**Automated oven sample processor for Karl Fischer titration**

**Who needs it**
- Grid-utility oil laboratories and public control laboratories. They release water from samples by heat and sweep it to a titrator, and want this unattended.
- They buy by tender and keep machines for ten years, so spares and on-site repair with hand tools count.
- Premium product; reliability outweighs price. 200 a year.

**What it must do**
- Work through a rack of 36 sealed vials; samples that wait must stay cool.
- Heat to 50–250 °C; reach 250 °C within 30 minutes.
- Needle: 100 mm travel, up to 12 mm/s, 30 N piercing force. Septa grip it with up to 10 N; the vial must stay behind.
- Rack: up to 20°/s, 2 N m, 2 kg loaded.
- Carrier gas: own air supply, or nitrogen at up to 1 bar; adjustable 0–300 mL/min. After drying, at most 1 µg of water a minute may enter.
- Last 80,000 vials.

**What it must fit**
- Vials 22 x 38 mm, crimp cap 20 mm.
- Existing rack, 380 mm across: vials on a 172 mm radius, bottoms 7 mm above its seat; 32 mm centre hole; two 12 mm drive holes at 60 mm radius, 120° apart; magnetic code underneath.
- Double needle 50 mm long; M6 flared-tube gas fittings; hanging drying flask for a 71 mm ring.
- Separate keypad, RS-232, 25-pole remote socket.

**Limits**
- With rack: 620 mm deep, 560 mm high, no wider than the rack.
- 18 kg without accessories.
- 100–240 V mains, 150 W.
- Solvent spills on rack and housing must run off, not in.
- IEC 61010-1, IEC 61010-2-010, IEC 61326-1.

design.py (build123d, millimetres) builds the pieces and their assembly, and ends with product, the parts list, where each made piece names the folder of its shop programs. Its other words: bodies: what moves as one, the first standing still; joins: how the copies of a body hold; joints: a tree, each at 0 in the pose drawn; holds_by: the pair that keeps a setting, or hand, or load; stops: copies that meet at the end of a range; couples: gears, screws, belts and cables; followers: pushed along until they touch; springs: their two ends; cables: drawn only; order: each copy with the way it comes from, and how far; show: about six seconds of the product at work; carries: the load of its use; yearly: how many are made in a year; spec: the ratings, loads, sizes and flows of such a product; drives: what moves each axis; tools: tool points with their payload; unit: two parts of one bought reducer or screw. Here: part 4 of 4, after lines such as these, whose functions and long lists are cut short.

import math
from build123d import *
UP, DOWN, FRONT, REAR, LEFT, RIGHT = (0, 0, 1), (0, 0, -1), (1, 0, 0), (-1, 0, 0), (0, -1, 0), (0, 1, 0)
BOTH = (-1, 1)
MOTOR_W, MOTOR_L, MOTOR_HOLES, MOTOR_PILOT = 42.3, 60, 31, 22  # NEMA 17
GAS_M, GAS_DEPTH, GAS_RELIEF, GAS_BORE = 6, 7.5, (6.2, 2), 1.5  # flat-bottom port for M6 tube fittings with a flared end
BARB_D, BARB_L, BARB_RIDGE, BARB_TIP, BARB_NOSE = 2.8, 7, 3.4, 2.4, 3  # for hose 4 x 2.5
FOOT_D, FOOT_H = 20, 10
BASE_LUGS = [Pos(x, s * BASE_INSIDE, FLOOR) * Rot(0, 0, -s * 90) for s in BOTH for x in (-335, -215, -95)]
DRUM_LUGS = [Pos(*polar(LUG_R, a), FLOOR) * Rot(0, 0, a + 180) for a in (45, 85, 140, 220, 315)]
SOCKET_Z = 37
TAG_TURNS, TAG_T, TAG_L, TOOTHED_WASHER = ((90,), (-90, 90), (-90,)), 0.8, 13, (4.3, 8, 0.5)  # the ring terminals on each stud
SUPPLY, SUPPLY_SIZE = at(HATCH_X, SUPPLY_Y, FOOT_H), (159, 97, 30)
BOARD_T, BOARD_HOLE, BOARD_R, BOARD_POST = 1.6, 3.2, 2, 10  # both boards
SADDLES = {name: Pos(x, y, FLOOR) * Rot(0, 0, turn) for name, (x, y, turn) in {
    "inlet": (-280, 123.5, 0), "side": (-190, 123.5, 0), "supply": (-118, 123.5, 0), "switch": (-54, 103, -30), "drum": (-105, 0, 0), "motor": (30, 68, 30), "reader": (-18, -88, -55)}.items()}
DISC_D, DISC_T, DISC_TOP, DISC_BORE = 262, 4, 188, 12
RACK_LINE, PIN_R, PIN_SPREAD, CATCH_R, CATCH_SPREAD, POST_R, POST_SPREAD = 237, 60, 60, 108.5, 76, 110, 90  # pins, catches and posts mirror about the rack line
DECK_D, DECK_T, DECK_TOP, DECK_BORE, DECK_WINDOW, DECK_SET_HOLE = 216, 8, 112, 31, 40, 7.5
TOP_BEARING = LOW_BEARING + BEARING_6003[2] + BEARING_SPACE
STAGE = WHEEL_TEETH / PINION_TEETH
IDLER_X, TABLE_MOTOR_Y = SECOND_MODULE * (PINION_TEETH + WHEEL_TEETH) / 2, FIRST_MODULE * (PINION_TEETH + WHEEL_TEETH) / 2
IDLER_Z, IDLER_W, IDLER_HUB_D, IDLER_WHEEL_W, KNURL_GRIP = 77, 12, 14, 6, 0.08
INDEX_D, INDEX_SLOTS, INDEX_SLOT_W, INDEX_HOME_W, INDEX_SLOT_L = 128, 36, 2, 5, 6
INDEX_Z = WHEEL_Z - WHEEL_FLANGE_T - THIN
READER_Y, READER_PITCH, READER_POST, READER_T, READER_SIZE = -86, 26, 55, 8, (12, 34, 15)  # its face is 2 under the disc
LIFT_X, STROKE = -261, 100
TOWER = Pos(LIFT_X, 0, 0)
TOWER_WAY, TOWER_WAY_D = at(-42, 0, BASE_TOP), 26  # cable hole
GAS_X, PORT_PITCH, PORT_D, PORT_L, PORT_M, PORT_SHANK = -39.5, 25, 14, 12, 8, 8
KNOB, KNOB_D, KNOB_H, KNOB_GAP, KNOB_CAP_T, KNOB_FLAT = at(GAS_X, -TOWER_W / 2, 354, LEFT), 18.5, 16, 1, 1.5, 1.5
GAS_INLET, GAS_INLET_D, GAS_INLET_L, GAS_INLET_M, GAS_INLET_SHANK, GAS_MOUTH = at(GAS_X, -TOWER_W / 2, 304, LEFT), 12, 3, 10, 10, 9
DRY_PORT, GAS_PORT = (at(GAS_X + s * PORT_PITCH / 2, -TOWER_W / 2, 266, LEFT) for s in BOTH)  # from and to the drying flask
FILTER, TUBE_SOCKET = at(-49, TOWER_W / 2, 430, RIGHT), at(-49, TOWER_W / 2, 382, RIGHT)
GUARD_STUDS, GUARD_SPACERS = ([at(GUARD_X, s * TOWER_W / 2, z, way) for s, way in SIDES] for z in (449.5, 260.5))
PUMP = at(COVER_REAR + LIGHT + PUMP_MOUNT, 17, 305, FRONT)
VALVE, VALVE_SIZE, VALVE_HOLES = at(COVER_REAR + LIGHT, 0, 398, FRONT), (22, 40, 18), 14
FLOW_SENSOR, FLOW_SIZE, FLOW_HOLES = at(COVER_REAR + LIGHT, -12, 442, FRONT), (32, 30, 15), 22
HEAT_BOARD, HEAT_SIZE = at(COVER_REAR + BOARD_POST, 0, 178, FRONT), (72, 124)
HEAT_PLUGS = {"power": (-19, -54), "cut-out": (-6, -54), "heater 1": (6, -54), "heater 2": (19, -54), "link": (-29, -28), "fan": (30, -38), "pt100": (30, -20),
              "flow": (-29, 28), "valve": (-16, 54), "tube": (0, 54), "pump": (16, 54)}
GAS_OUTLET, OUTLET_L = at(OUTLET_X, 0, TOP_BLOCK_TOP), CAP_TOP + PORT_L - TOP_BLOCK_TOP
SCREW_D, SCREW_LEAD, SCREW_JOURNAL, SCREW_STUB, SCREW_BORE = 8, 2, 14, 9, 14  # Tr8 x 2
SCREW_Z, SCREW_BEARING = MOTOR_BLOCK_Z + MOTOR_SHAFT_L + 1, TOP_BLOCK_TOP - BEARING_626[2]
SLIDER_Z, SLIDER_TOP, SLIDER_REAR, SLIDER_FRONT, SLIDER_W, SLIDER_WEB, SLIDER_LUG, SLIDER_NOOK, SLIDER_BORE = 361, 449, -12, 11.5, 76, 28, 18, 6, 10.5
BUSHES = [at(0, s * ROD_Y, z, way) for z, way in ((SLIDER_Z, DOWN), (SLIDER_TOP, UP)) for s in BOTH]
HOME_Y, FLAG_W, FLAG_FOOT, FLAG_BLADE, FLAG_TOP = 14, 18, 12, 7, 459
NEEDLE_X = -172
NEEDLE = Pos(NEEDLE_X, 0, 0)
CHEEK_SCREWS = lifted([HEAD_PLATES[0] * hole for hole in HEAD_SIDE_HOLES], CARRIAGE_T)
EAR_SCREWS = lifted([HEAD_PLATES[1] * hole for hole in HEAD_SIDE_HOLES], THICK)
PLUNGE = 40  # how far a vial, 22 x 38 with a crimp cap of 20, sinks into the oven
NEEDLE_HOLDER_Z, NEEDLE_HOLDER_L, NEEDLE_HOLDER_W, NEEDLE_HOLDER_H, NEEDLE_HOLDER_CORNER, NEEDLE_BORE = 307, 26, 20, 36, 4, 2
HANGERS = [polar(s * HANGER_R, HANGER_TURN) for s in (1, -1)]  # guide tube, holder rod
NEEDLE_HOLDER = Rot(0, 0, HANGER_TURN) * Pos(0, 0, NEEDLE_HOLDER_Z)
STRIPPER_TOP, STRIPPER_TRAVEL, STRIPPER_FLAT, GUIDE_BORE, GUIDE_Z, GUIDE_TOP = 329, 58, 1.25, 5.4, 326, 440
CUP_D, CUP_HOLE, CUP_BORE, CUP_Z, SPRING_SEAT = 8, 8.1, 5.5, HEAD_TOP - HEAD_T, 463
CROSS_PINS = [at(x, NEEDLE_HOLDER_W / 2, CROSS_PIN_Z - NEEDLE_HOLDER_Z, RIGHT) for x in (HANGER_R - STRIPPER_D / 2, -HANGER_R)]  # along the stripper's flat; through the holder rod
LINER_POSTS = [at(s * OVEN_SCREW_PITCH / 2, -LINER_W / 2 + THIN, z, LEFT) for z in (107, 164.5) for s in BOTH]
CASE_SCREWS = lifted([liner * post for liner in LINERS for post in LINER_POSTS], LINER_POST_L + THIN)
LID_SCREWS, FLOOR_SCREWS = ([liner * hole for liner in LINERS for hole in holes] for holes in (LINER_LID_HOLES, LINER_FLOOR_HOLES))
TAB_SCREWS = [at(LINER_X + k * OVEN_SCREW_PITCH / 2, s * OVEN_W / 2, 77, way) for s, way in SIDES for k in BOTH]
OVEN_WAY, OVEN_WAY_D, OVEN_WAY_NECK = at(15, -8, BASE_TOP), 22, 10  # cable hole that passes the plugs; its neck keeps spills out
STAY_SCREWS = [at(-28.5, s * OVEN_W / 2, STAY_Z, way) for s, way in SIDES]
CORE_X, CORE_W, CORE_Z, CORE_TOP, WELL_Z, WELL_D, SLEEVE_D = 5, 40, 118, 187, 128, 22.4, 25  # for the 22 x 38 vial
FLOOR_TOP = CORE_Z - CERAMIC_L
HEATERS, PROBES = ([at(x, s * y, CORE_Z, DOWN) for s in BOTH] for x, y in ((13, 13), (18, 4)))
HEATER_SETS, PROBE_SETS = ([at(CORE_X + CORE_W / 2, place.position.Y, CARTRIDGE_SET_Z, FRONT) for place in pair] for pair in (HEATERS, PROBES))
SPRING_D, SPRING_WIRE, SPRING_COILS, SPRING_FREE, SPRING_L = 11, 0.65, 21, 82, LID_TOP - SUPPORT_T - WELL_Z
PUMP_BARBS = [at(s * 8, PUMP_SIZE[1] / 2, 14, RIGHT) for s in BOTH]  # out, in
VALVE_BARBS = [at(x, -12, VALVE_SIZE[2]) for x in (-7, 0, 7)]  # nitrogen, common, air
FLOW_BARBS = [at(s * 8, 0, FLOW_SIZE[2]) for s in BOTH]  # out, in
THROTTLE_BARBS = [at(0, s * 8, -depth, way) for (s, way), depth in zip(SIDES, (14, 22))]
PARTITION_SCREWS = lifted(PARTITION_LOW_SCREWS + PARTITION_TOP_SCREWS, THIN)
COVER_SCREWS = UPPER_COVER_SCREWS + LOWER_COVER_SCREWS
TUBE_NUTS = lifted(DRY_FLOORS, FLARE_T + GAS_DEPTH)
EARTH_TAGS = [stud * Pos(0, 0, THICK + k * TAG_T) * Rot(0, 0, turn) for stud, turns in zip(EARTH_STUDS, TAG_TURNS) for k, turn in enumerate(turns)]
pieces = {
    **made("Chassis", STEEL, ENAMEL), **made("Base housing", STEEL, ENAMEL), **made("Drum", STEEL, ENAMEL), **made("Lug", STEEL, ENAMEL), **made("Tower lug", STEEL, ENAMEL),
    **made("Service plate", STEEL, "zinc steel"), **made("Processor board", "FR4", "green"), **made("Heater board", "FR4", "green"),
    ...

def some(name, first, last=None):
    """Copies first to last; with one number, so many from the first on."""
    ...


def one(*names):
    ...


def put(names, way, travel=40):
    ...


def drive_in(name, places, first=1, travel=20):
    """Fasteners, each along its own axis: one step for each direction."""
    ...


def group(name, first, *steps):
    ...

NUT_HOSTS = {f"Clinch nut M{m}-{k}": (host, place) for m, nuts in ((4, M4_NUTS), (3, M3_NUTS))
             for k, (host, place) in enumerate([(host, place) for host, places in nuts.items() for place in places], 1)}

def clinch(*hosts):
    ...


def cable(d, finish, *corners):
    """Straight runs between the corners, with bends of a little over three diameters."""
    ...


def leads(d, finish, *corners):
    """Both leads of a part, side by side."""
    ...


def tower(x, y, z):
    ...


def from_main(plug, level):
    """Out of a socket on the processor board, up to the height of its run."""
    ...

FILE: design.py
def to_heat(plug, stand_off=18):
    x, y, z = (TOWER * HEAT_BOARD * Pos(*HEAT_PLUGS[plug], BOARD_T)).position
    return (x + stand_off, y, z), (x, y, z)


def up_tower(dx, y, level, top=92):
    x = LIFT_X + TOWER_WAY.position.X + dx
    return (x, y, level), (x, y, top)


def through(lane, *saddles):
    """Before and behind each saddle; lane: so far to the left of its middle, and over the floor."""
    return [(SADDLES[saddle] * Pos(s * 8, *lane)).position for saddle in saddles for s in BOTH]

def out_of_oven(part, dx, dy, level):
    start, (x, y, z) = (NEEDLE * part).position, (NEEDLE * OVEN_WAY * Pos(dx, dy)).position
    return start, (start.X, start.Y, FLOOR_TOP - 8), (x, y, 82), (x, y, level)


def tip(frame, place):
    return (TOWER * frame * place * Pos(0, 0, BARB_L)).position


def inner_tip(place, shank=PORT_SHANK):
    return (TOWER * place * Pos(0, 0, -shank - BARB_L)).position


def in_socket(place, length):
    """A point just inside a gas fitting's mouth."""
    return list((TOWER * place * Pos(0, 0, length - 1)).position)


def supply_terminal(y, stand_off=14):
    x = SUPPLY.position.X + SUPPLY_SIZE[0] / 2
    return (x + stand_off, y, FOOT_H + 10), (x, y, FOOT_H + 10)


def from_tag(k, stand_off=9):
    return [(EARTH_TAGS[k] * Pos(TAG_L + run, 0, 2)).position for run in (0, stand_off)]


BROWN, BLUE, EARTH_WIRE, GREY, RED, SLEEVED, TUBING = "brown plastic", "blue plastic", "green plastic", "grey plastic", "red plastic", "#d8cfb4 plastic", "white plastic tube"
# Mains, 100 to 240 V, 2 A: fused inlet, double-pole switch, supply. The leads lie in saddles, and end in fully insulated receptacles or under the terminal cover.
# Earth: the inlet to its own stud; from the second stud to supply and housing. The drum is welded to the housing; pillars and deck stand on bare seats of the floor.
# Tower and oven hold nothing above 24 V.
# 24 V, 6.5 A from the supply: to the processor board (2 A fuse) and to the heater board (5 A for the heaters, 1.5 A for the transfer tube, 0.75 A for the rest).
# 5 V, 0.5 A from the processor board's converter: its logic, sensors and keypad. The heater board has a 5 V regulator of its own.
# Turntable and lift motors: drivers A1 and A2 on the processor board, set to 0.3 A a phase, four cores each. Neither has a brake.
# Index sensor, lift home sensor and rack reader: inputs of the processor board. The keypad's stop contact disables both drivers.
# Heaters (3.4 A together, behind the thermal cut-out), transfer tube, pump, valve and fan: switches Q1 to Q5 on the heater board.
# Pt100 (two cores in each lead) and flow sensor: inputs of the heater board. Grey and thick red cables have two cores or more in one sleeve. None crosses a moving joint.
# Leads in the drum lie taut in their saddles, and are unplugged before the deck comes out.
# Those to the service plate, the oven's core and the rear covers are 150 longer than drawn; the slack lies in the base and behind the partition, where nothing moves
cables = [
    cable(3, BROWN, (-336, 97, 40), (-324, 97, 40), (-324, 121.5, 26), *through((-2, 14), "inlet", "side", "supply", "switch"), (-29, 97, 45), (-29, 118.5, 45)),
    cable(3, BLUE, (-336, 83, 40), (-320, 83, 40), (-320, 125.5, 26), *through((2, 14), "inlet", "side", "supply", "switch"), (-19, 97, 45), (-19, 118.5, 45)),
    cable(3, BROWN, *supply_terminal(97, 13)[::-1], (-142.5, 121.5, 21), *through((-2, 9), "supply", "switch"), (-29, 93, 29), (-29, 118.5, 29)),
    cable(3, BLUE, *supply_terminal(87, 17)[::-1], (-138.5, 125.5, 21), *through((2, 9), "supply", "switch"), (-19, 93, 29), (-19, 118.5, 29)),
    cable(2, EARTH_WIRE, *from_tag(0), (-329, 90, 26), (-329, 90, 44), (-336, 90, 44)),
    cable(2, EARTH_WIRE, *from_tag(1), (-146, -2, 15), *supply_terminal(77, 9)),
    cable(2, EARTH_WIRE, *from_tag(2), (-330, 58, 58), *from_tag(3)[::-1]),
    cable(3.5, RED, *from_main("power", 44), (-140, -21, 44), *supply_terminal(20, 16)),
    cable(4, RED, *supply_terminal(40, 18)[::-1], (-137, 40, 50), *up_tower(-3, -5, 50), (-306, -19, 108), *to_heat("power")),
    cable(3.5, GREY, *from_main("table motor", 46), (-150, -21, 46), *through((4, 8), "drum"), *through((0, 8), "motor"), (IDLER_X, 97, 20), (IDLER_X, 97, 165.5),
          (IDLER_X, TABLE_MOTOR_Y + MOTOR_W / 2 + 6, 165.5)),
    cable(3.5, GREY, *from_main("lift motor", 42), *up_tower(2, 0, 42, 95.5), tower(-MOTOR_W / 2 - 6, 0, 95.5)),
    cable(2.5, GREY, *from_main("index", 38), (-150, -21, 38), *through((0, 12), "drum"), (-69.5, 0, 24), (-69.5, 0, INDEX_Z - 12)),
    cable(2.5, GREY, *from_main("lift home", 46), *up_tower(7, 3, 46, 110), tower(-35, HOME_Y, 170), tower(-35, HOME_Y, 463), tower(-25, HOME_Y, 463)),
    cable(3, GREY, *from_main("rack code", 42), (-150, -30, 42), *through((-4, 8), "drum"), (-65, -20, 20), *through((0, 8), "reader"), (0, -116, 20), (0, -116, 171),
          (0, READER_Y - READER_SIZE[1] / 2, 171)),
    cable(3, GREY, *from_main("keypad", 54), (-133, -75, 54), (-133, 75, 54), (-64, 113, SOCKET_Z), (-64, 125.5, SOCKET_Z)),
    cable(3, GREY, *from_main("rs232", SOCKET_Z), (-333, -20, SOCKET_Z), (-351, -20, SOCKET_Z)),
    cable(4, GREY, *from_main("remote", SOCKET_Z), (-351, -70, SOCKET_Z)),
    cable(3.5, GREY, *from_main("link", 40), *up_tower(3, -7, 40), (-302, -29, 122), *to_heat("link", 21)),
    *leads(1.5, SLEEVED, *out_of_oven(HEATERS[0], -1, -4.5, 48), *up_tower(-3, 3, 48), *to_heat("heater 1")),
    *leads(1.5, SLEEVED, *out_of_oven(HEATERS[1], -1, 4.5, 48), *up_tower(-2, 7.5, 48), (-305, 19, 108), *to_heat("heater 2")),
    *leads(1.5, SLEEVED, *out_of_oven(PROBES[1], 3.5, 2, 52), *up_tower(-7, -1, 52), *to_heat("cut-out", 14)),
    *leads(1.2, SLEEVED, *out_of_oven(PROBES[0], 3.5, -2, 52), *up_tower(2, 7, 52), (-301, 30, 125), *to_heat("pt100", 22)),
    *leads(1.2, RED, (-204.5, -9, 99), (-204.5, -9, 78), (-162, -9, 78), (-162, -9, 45), *up_tower(-6.5, 4.5, 45), (-309, 30, 118), *to_heat("fan", 14)),
    *leads(1.2, RED, tower(-50.5, 17, 270), *to_heat("pump", 10)),
    *leads(1.2, RED, tower(-64, -6, 378), tower(-64, -8, 275), tower(-48, -16, 255), *to_heat("valve", 14)),
    cable(2.5, GREY, tower(-65, -24, 427), tower(-65, -27, 262), tower(-47, -29, 244), *to_heat("flow", 15)),
    cable(2.5, RED, tower(-49, 34.5, 382), tower(-49, 26, 382), tower(-31, 22, 370), tower(-31, 22, 275), *to_heat("tube", 28)),
    # Gas: filter, pump, valve; nitrogen inlet, valve; valve, flow sensor, needle valve, to the flask. All this lies ahead of the drier.
    # The three hoses between housing and upper cover each have a loop, so that they are pushed on and pulled off with the cover held 100 behind its place.
    cable(4, TUBING, inner_tip(FILTER), tower(-49, 19, 430), tower(-49, 19, 457), tower(-23, 31, 457), tower(-23, 31, 408), tower(-61, 20, 408), tower(-61, 20, 378), tower(-50.5, 25, 360),
          tip(PUMP, PUMP_BARBS[1])),
    cable(4, TUBING, tip(PUMP, PUMP_BARBS[0]), tower(-50.5, 9, 360), tower(-24, 7, 360), tower(-24, 7, 386), tip(VALVE, VALVE_BARBS[2])),
    cable(4, TUBING, inner_tip(GAS_INLET, GAS_INLET_SHANK), tower(GAS_X, -15, 304), tower(-26, -1.5, 304), tower(-25, 38, 304), tower(-25, 38, 342), tower(-29, -7, 342), tower(-29, -7, 386),
          tip(VALVE, VALVE_BARBS[0])),
    cable(4, TUBING, tip(VALVE, VALVE_BARBS[1]), tower(-34, 0, 386), tower(-37, -4, 442), tip(FLOW_SENSOR, FLOW_BARBS[1])),
    cable(4, TUBING, tip(FLOW_SENSOR, FLOW_BARBS[0]), tower(-25, -20, 442), tower(-25, -20, 396), tower(-56, -20, 396), tower(-56, -37, 424), tower(-29, -39, 424), tower(-29, -39, 399),
          tower(GAS_X, -25.5, 381), tip(KNOB, THROTTLE_BARBS[1])),
    cable(4, TUBING, tip(KNOB, THROTTLE_BARBS[0]), tower(GAS_X, -33.5, 328), tower(-27, -19, 308), tower(-27, -19, 266), inner_tip(GAS_PORT)),
]

CROSS_PIN_WAY = (NEEDLE_HOLDER * CROSS_PINS[0]).z_axis.direction
# Thread-locking fluid goes on the set screws of pinion and coupling, the fan nuts, and the screws in motors and slider.
order = [
    {"put": ["Chassis-1"]}, *clinch("Chassis-1"), put(some("Earth stud", 2), DOWN), put(some("Foot", 4), DOWN),
    put(some("Earth tag", 2), UP), put("Earth tag-3", UP), put(some("Earth lock washer", 2), UP), put(some("Earth nut", 2), UP), put("Mains inlet-1", REAR), put(some("Inlet screw", 2), REAR),
    put(["Serial socket-2", "Remote socket-1"], FRONT), put(some("Jack post", 3, 6), REAR),
    put(some("Pillar", 3), UP, 100), put(some("Pillar screw", 3), DOWN), put(some("Wire saddle", len(SADDLES)), UP),
    group("spindle bearings", "Bearing housing-1", put(["Spindle bearing inner ring-2", "Spindle bearing outer ring-2"], DOWN, 70), put("Outer spacer-1", DOWN, 60),
          put("Spindle-1", UP, 120), put("Inner spacer-1", DOWN, 110), put(["Spindle bearing inner ring-1", "Spindle bearing outer ring-1"], DOWN, 60), put("Key-1", FRONT), put("Dowel-1", UP)),
    group("idler", "Idler pinion-1", put("Idler wheel-1", UP)),
    group("wheel", "Wheel hub-1", put("Table wheel-1", UP), put("Index disc-1", DOWN), put(some("Wheel pin", 2), DOWN), put(some("Wheel screw", 4), DOWN)),
    group("index sensor", "Sensor bracket-1", *clinch("Sensor bracket-1"), put("Fork sensor-1", FRONT), put(some("Sensor screw", 2), FRONT)),
    group("deck", "Deck-1", put("@spindle bearings", UP, 60), put(some("Housing screw", 4), UP, 70),
          put(["Stepper motor-1", "Stepper rotor-1"], UP), put(some("Table motor screw", 4), DOWN), put("Motor pinion-1", DOWN), put("Pinion set screw-1", FRONT),
          put("Idler stud-1", DOWN), put("Stud washer-1", UP), put("Stud screw-1", UP), put("@idler", DOWN), put("Idler clip-1", REAR, 12),
          put("@wheel", DOWN, 50), put("Spindle washer-1", DOWN), put("Spindle lock washer-1", DOWN), put("Spindle screw-1", DOWN), put("@index sensor", REAR), put(some("Bracket screw", 2), DOWN),
          put(some("Reader post", 2), UP), put("Rack reader-1", UP), put(some("Reader screw", 2), UP)),
    group("slider", "Slider-1", *drive_in("Bush", BUSHES), put("Lead nut-1", DOWN), put(some("Nut screw", 4), DOWN), put("Home flag-1", REAR), put(some("Flag screw", 2), REAR)),
    group("top block", "Top block-1", put(["Screw bearing inner ring-1", "Screw bearing outer ring-1"], UP), put("Bearing retainer-1", UP), put(some("Retainer screw", 2), UP),
          put("Fork sensor-2", DOWN), put(some("Sensor screw", 3, 4), DOWN), put("Gas outlet-1", UP)),
    group("lift", "Motor block-1", put(["Stepper motor-2", "Stepper rotor-2"], DOWN), put(some("Lift motor screw", 4), UP), put(some("Guide rod", 2), UP), put(some("Rod screw", 2), DOWN),
          put("Coupling-1", UP), put("Lead screw-1", UP), put(some("Coupling set screw", 2), REAR), put(some("Stop collar", 2), UP, 260), put(some("Stop set screw", 2), REAR),
          put(some("Buffer", 2), UP, 250), put("@slider", UP, 140), put(some("Buffer", 3, 4), UP), put("@top block", UP), put(some("Rod screw", 3, 4), UP), put("Bearing nut-1", UP),
          {"put": ["Partition-1"], "path": [[0, 0, -0.5], [-40, 0, 0]]}, *drive_in("Partition screw", PARTITION_SCREWS)),
    group("upper cover", "Upper cover-1", *clinch("Upper cover-1"), put(one("Solenoid valve", "Flow sensor"), FRONT),
          group("pump", "Air pump-1", put(some("Pump mount", 2), REAR)), put("@pump", FRONT), put(some("Unit screw", 6), REAR)),
    group("lower cover", "Lower cover-1", *clinch("Lower cover-1"), put(some("Board standoff", 7, 12), REAR), put("Heater board-1", FRONT), put(some("Board screw", 7, 12), FRONT)),
    group("column", "Front column-1", *clinch("Front column-1"), put("Column block-1", REAR), put(some("Column screw", 2), FRONT), put("Oven stay-1", FRONT), put(some("Stay back screw", 2), FRONT)),
    group("needle holder", "Needle holder-1", put("Holder rod-1", UP), put("Cross pin-2", CROSS_PIN_WAY), put("Guide tube-1", UP)),
    group("upper plate", "Head yoke-1", put("Head plate-2", FRONT), *drive_in("Head screw", EAR_SCREWS, 5), put(some("Head screw", 11, 12), REAR)),
    group("head", "Head plate-1", put("Spring cup-1", UP), put("@upper plate", UP), put(some("Head screw", 9, 10), REAR),
          put("Rod collar-1", RIGHT, 60), put("@needle holder", DOWN, 60), put("Collar set screw-1", FRONT),
          put("Stripper spring-1", DOWN, 170), put("Stripper rod-1", DOWN), put("Cross pin-1", CROSS_PIN_WAY)),
    group("flask holder", "Flask holder-1", put("Flask ring-1", UP)),
    group("tower", "Tower housing-1", put(some("Tower lug", 4), DOWN), *clinch(*some("Tower lug", 4), "Tower housing-1"), put("@lift", REAR, 130), put(some("Block screw", 4), FRONT),
          put(one("Gas port", "Dry port", "Gas inlet"), LEFT), put(one("Dust filter", "Tube socket"), RIGHT), put(["Panel nut M8-1", "Panel nut M10-1", "Panel nut M10-3"], RIGHT, 18),
          put(["Panel nut M8-2", "Panel nut M10-2"], LEFT, 18), {"put": ["Dry tube-1"], "in_place": "threaded"}, *drive_in("Tube nut", TUBE_NUTS),
          put(one("Needle valve", "Needle valve stem"), RIGHT, 18), put("Panel nut M8-3", LEFT), put("Flow knob-1", LEFT), put("Knob cap-1", LEFT),
          *drive_in("Guard stud", GUARD_STUDS), *drive_in("Guard spacer", GUARD_SPACERS), *drive_in("Guard screw", GUARD_SPACERS),
          put("@upper cover", REAR, 60), put("@lower cover", REAR), *drive_in("Cover screw", COVER_SCREWS), put("@flask holder", LEFT), put(some("Holder screw", 2), LEFT),
          put("Carriage-1", FRONT), put(some("Carriage screw", 4), FRONT), put("@column", FRONT, 60), put(some("Block screw", 5, 6), FRONT),
          put("@head", FRONT), *drive_in("Head screw", CHEEK_SCREWS), put("Tower cap-1", UP, 60), put(some("Cap screw", 3), UP)),
    group("oven core", "Oven block-1", put("Stem bush-1", DOWN), put("Oven sleeve-1", UP, 60), put("Support spring-1", UP, 70), put("Vial support-1", UP, 80), put("Support clip-1", REAR),
          put(some("Ceramic spacer", 4), DOWN), group("oven floor", "Oven floor-1", *clinch("Oven floor-1")), put("@oven floor", DOWN), put(some("Oven block screw", 4), DOWN),
          put("Insulation-1", UP, 90), group("left liner", "Oven liner-1", put(some("Liner standoff", 4), RIGHT)), group("right liner", "Oven liner-2", put(some("Liner standoff", 5, 8), LEFT)),
          put("@left liner", LEFT), put("@right liner", RIGHT), *drive_in("Liner screw", FLOOR_SCREWS), put("Oven cover-1", UP), *drive_in("Oven cover screw", LID_SCREWS),
          put(some("Heater cartridge", 2) + one("Temperature sensor", "Thermal cut-out"), DOWN, 90), *drive_in("Cartridge set screw", HEATER_SETS + PROBE_SETS, travel=25)),
    group("oven foot", "Oven foot-1", *clinch("Oven foot-1"), put(some("Oven pin", 2), UP)),
    group("oven", "Oven case-1", *clinch("Oven case-1"), put("Fan-1", FRONT, 90), put("Fan guard-1", REAR), put(some("Fan screw", 4), REAR), put(some("Fan nut", 4), FRONT, 90),
          put("@oven foot", DOWN), put("@oven core", UP, 110), *drive_in("Case screw", CASE_SCREWS + TAB_SCREWS)),
    group("tower foot", "Tower foot-1", put(some("Tower dowel", 2), UP)),
    group("drum", "Drum-1", put(some("Lug", 7, 11), DOWN), *clinch(*some("Lug", 7, 11))),
    group("housing", "Base housing-1", put(some("Lug", 6), DOWN), *clinch(*some("Lug", 6)), put("@drum", FRONT, 140), put(one("Tower grommet", "Oven grommet"), UP),
          put("Serial socket-1", LEFT, 15), put(some("Jack post", 2), RIGHT), put("Earth stud-3", UP), put("Earth tag-4", DOWN), put("Earth lock washer-3", DOWN), put("Earth nut-3", DOWN),
          put("@oven", UP, 130), put(some("Oven bolt", 2), DOWN), put("@tower foot", UP, 140), put("@tower", UP, 140), put(some("Tower bolt", 4) + some("Column bolt", 2), DOWN),
          *drive_in("Stay screw", STAY_SCREWS)),
    put("@housing", UP, 200), put(some("Bottom screw", 11), DOWN), put("Mains switch-1", RIGHT),
    put("@deck", UP, 140), put(some("Deck washer", 3), UP, 90), put(some("Deck screw", 3), UP, 90),
    group("disc", "Turntable disc-1", put(some("Drive pin", 2), UP), put(some("Pin nut", 2), DOWN), put(some("Rack catch", 2) + some("Rack post", 2), UP), put(some("Catch screw", 6), DOWN)),
    put("@disc", UP, 30), put("Rack hub-1", UP),
    group("service plate", "Service plate-1", put(some("Board standoff", 6), DOWN), put("Power supply-1", UP), put(some("Supply screw", 4), DOWN),
          put("Processor board-1", UP), put(some("Board screw", 6), UP)),
    put("@service plate", DOWN), put(some("Plate screw", 4), DOWN),
]


def on_stripper(z):
    return [NEEDLE_X + HANGERS[0][0], HANGERS[0][1], z]


STEP = 360 / INDEX_SLOTS
SAMPLE = (180 - RACK_LINE) % STEP + 18 * STEP
product = {
    "name": "Oven sample processor",
    "yearly": 200,
    "pieces": pieces,
    "bodies": {
        "frame": ["Chassis-1"],
        "table": one("Spindle", "Inner spacer", "Key", "Wheel hub", "Table wheel", "Index disc", "Spindle washer", "Spindle lock washer", "Spindle screw", "Dowel", "Turntable disc", "Rack hub")
        + some("Spindle bearing inner ring", 2) + some("Wheel screw", 4) + some("Wheel pin", 2) + some("Drive pin", 2) + some("Pin nut", 2) + some("Rack catch", 2) + some("Rack post", 2) + some("Catch screw", 6),
        "idler": one("Idler pinion", "Idler wheel"),
        "table rotor": one("Stepper rotor", "Motor pinion", "Pinion set screw"),
        "head": one("Slider", "Lead nut", "Home flag", "Carriage", "Head yoke", "Needle holder", "Holder rod", "Rod collar", "Collar set screw", "Guide tube", "Spring cup", "Stripper spring")
        + some("Bush", 4) + some("Nut screw", 4) + some("Flag screw", 2) + some("Carriage screw", 4) + some("Head plate", 2) + some("Head screw", 12) + some("Cross pin", 2),
        "stripper": one("Stripper rod"),
        "lift rotor": ["Stepper rotor-2"] + one("Coupling", "Lead screw", "Screw bearing inner ring", "Bearing nut") + some("Coupling set screw", 2),
        "vial support": one("Vial support", "Support clip"),
        "knob": one("Needle valve stem", "Flow knob", "Knob cap"),
    },
    "joins": [
        *[[f"Lug-{k}", host, "weld"] for k, host in enumerate(["Base housing-1"] * len(BASE_LUGS) + ["Drum-1"] * len(DRUM_LUGS), 1)],
        *[[name, "Tower housing-1", "weld"] for name in some("Tower lug", 4)], ["Drum-1", "Base housing-1", "weld"],
        *[[name, host, "press"] for name, (host, place) in NUT_HOSTS.items()],
        *[[name, host, "press"] for name, host in zip(some("Earth stud", 3), ("Chassis-1", "Chassis-1", "Base housing-1"))],
        *[[name, "Service plate-1", "press"] for name in some("Board standoff", 6)],
        *[[name, "Lower cover-1", "press"] for name in some("Board standoff", 7, 12)],
        *[[name, f"Oven liner-{1 + k // len(LINER_POSTS)}", "press"] for k, name in enumerate(some("Liner standoff", 8))],
        *[[name, "Chassis-1", "glue"] for name in some("Foot", 4)],
        *[[name, "Slider-1", "press"] for name in some("Bush", 4)],
        *[[f"Buffer-{k + 1}", f"Guide rod-{1 + k % 2}", "press"] for k in range(4)],
        ["Mains switch-1", "Base housing-1", "snap"], ["Tower grommet-1", "Base housing-1", "snap"], ["Oven grommet-1", "Base housing-1", "snap"], ["Flask ring-1", "Flask holder-1", "snap"],
        *[[name, "Chassis-1", "snap"] for name in some("Wire saddle", len(SADDLES))],
        ["Idler clip-1", "Idler stud-1", "snap"], ["Support clip-1", "Vial support-1", "snap"],
        ["Cross pin-1", "Needle holder-1", "press"], ["Cross pin-2", "Holder rod-1", "press"], ["Stem bush-1", "Oven block-1", "press"],
        *[[f"{pin}-{k}", host, "press"] for pin, host in (("Wheel pin", "Wheel hub-1"), ("Tower dowel", "Tower foot-1"), ("Oven pin", "Oven foot-1")) for k in (1, 2)],
        ["Dowel-1", "Spindle-1", "press"], ["Idler wheel-1", "Idler pinion-1", "press"], ["Oven sleeve-1", "Oven block-1", "press"],
        ["Flow knob-1", "Needle valve stem-1", "press"], ["Knob cap-1", "Flow knob-1", "press"],
    ],
    "joints": [
        {"name": "turntable", "type": "hinge", "on": "frame", "moves": "table", "at": [0, 0, TOP_BEARING], "axis": UP},
        {"name": "idler", "type": "hinge", "on": "frame", "moves": "idler", "at": [IDLER_X, 0, IDLER_Z + IDLER_W], "axis": UP},
        {"name": "table rotor", "type": "hinge", "on": "frame", "moves": "table rotor", "at": [IDLER_X, TABLE_MOTOR_Y, DECK_TOP], "axis": UP},
        {"name": "lift", "type": "slide", "on": "frame", "moves": "head", "at": [LIFT_X, 0, (SLIDER_Z + SLIDER_TOP) / 2], "axis": UP, "range": [-STROKE, 0]},
        {"name": "lift rotor", "type": "hinge", "on": "frame", "moves": "lift rotor", "at": [LIFT_X, 0, SCREW_BEARING], "axis": UP},
        {"name": "stripper", "type": "slide", "on": "head", "moves": "stripper", "at": on_stripper(GUIDE_Z), "axis": UP, "range": [0, STRIPPER_TRAVEL]},
        {"name": "vial support", "type": "slide", "on": "frame", "moves": "vial support", "at": [NEEDLE_X, 0, WELL_Z], "axis": UP, "range": [-PLUNGE, 0]},
        # From shut to open in six turns, between stops inside the valve; the stem also rises 2 on its thread
        {"name": "gas flow", "type": "hinge", "on": "frame", "moves": "knob", "at": list((TOWER * KNOB).position), "axis": LEFT, "range": [-360, 1800], "holds_by": ["Needle valve-1", "Needle valve stem-1"]},
    ],
    "stops": [
        {"joint": "lift", "at": 0, "between": ["Bush-3", "Buffer-3"]}, {"joint": "lift", "at": -STROKE, "between": ["Bush-1", "Buffer-1"]},
        *[{"joint": "stripper", "at": end, "between": ["Stripper rod-1", "Cross pin-1"]} for end in (0, STRIPPER_TRAVEL)],
        {"joint": "vial support", "at": 0, "between": ["Support clip-1", "Oven block-1"]}, {"joint": "vial support", "at": -PLUNGE, "between": ["Vial support-1", "Oven block-1"]},
    ],
    "couples": [
        {"follows": "idler", "drive": "turntable", "ratio": -STAGE, "between": ["Idler pinion-1", "Table wheel-1"]},
        {"follows": "table rotor", "drive": "idler", "ratio": -STAGE, "between": ["Motor pinion-1", "Idler wheel-1"]},
        {"follows": "lift rotor", "drive": "lift", "ratio": -360 / SCREW_LEAD, "between": ["Lead screw-1", "Lead nut-1"], "unit": True},
    ],
    # The support has the softer spring, and goes first. In use a vial stands between the two, and they meet it 38 sooner.
    "followers": [{"joint": "vial support", "between": ["Vial support-1", "Stripper rod-1"], "toward": 1}, {"joint": "stripper", "between": ["Stripper rod-1", "Vial support-1"], "toward": -1}],
    "springs": [{"copy": "Support spring-1", "from": ["frame", [NEEDLE_X, 0, WELL_Z]], "to": ["vial support", [NEEDLE_X, 0, WELL_Z + SPRING_L]]},
                {"copy": "Stripper spring-1", "from": ["stripper", on_stripper(STRIPPER_TOP)], "to": ["head", on_stripper(SPRING_SEAT)]}],
    # The lift meets 44 N as the needle pierces (30 N and the stripper's spring), and 35 N at the bottom (the spring and the septum's grip).
    # At 0.3 A each motor gives 0.1 N m: 3 N m after the gears, and 90 N on the screw. The guard that comes with every machine must keep hands from under the head.
    "drives": [
        {"joint": "turntable", "by": ["Stepper motor-1", "Stepper rotor-1"], "rated": 2, "peak": 3, "speed": 20, "brake": False},
        {"joint": "lift", "by": ["Stepper motor-2", "Stepper rotor-2"], "rated": 60, "peak": 90, "speed": 12, "brake": False},
    ],
    "tools": [{"on": "Needle holder-1", "at": [NEEDLE_X, 0, NEEDLE_HOLDER_Z], "payload_kg": 3}, {"on": "Turntable disc-1", "at": [0, 0, DISC_TOP], "payload_kg": 2}],
    "carries": [{"on": ["Turntable disc-1"], "newtons": 20}, {"on": ["Needle holder-1"], "newtons": 30, "way": UP}],
    "cables": cables,
    "order": order,
    "show": [
        {"move": {"turntable": SAMPLE}, "seconds": 1.4}, {"move": {"lift": -STROKE}, "seconds": 1.7}, {"move": {"gas flow": 180}, "seconds": 0.7}, {"move": {"lift": 0}, "seconds": 1.7},
        {"move": {"turntable": SAMPLE + STEP}, "seconds": 0.5},
    ],
    "spec": {
        "size": [None, None, 510], "grams": 15900, "volts": 230, "watts": 150, "hot": {"Oven block-1": 250, "Heater cartridge-1": 280, "Heater cartridge-2": 280},
        "flows": [{"of": "air", "bar": 1, "in": in_socket(DRY_PORT, PORT_L), "out": in_socket(GAS_OUTLET, OUTLET_L), "bore": GAS_BORE}],  # the dried gas; the valves lie ahead of the flask
        "work": [{"drive": "lift rotor", "by": "motor", "out": "lift", "travel": STROKE, "newtons": 30, "rated": 100}],
        "loads": [{"on": "Needle holder-1", "newtons": 30, "way": UP}, {"joint": "turntable", "newton_metres": 2}],
    },
}
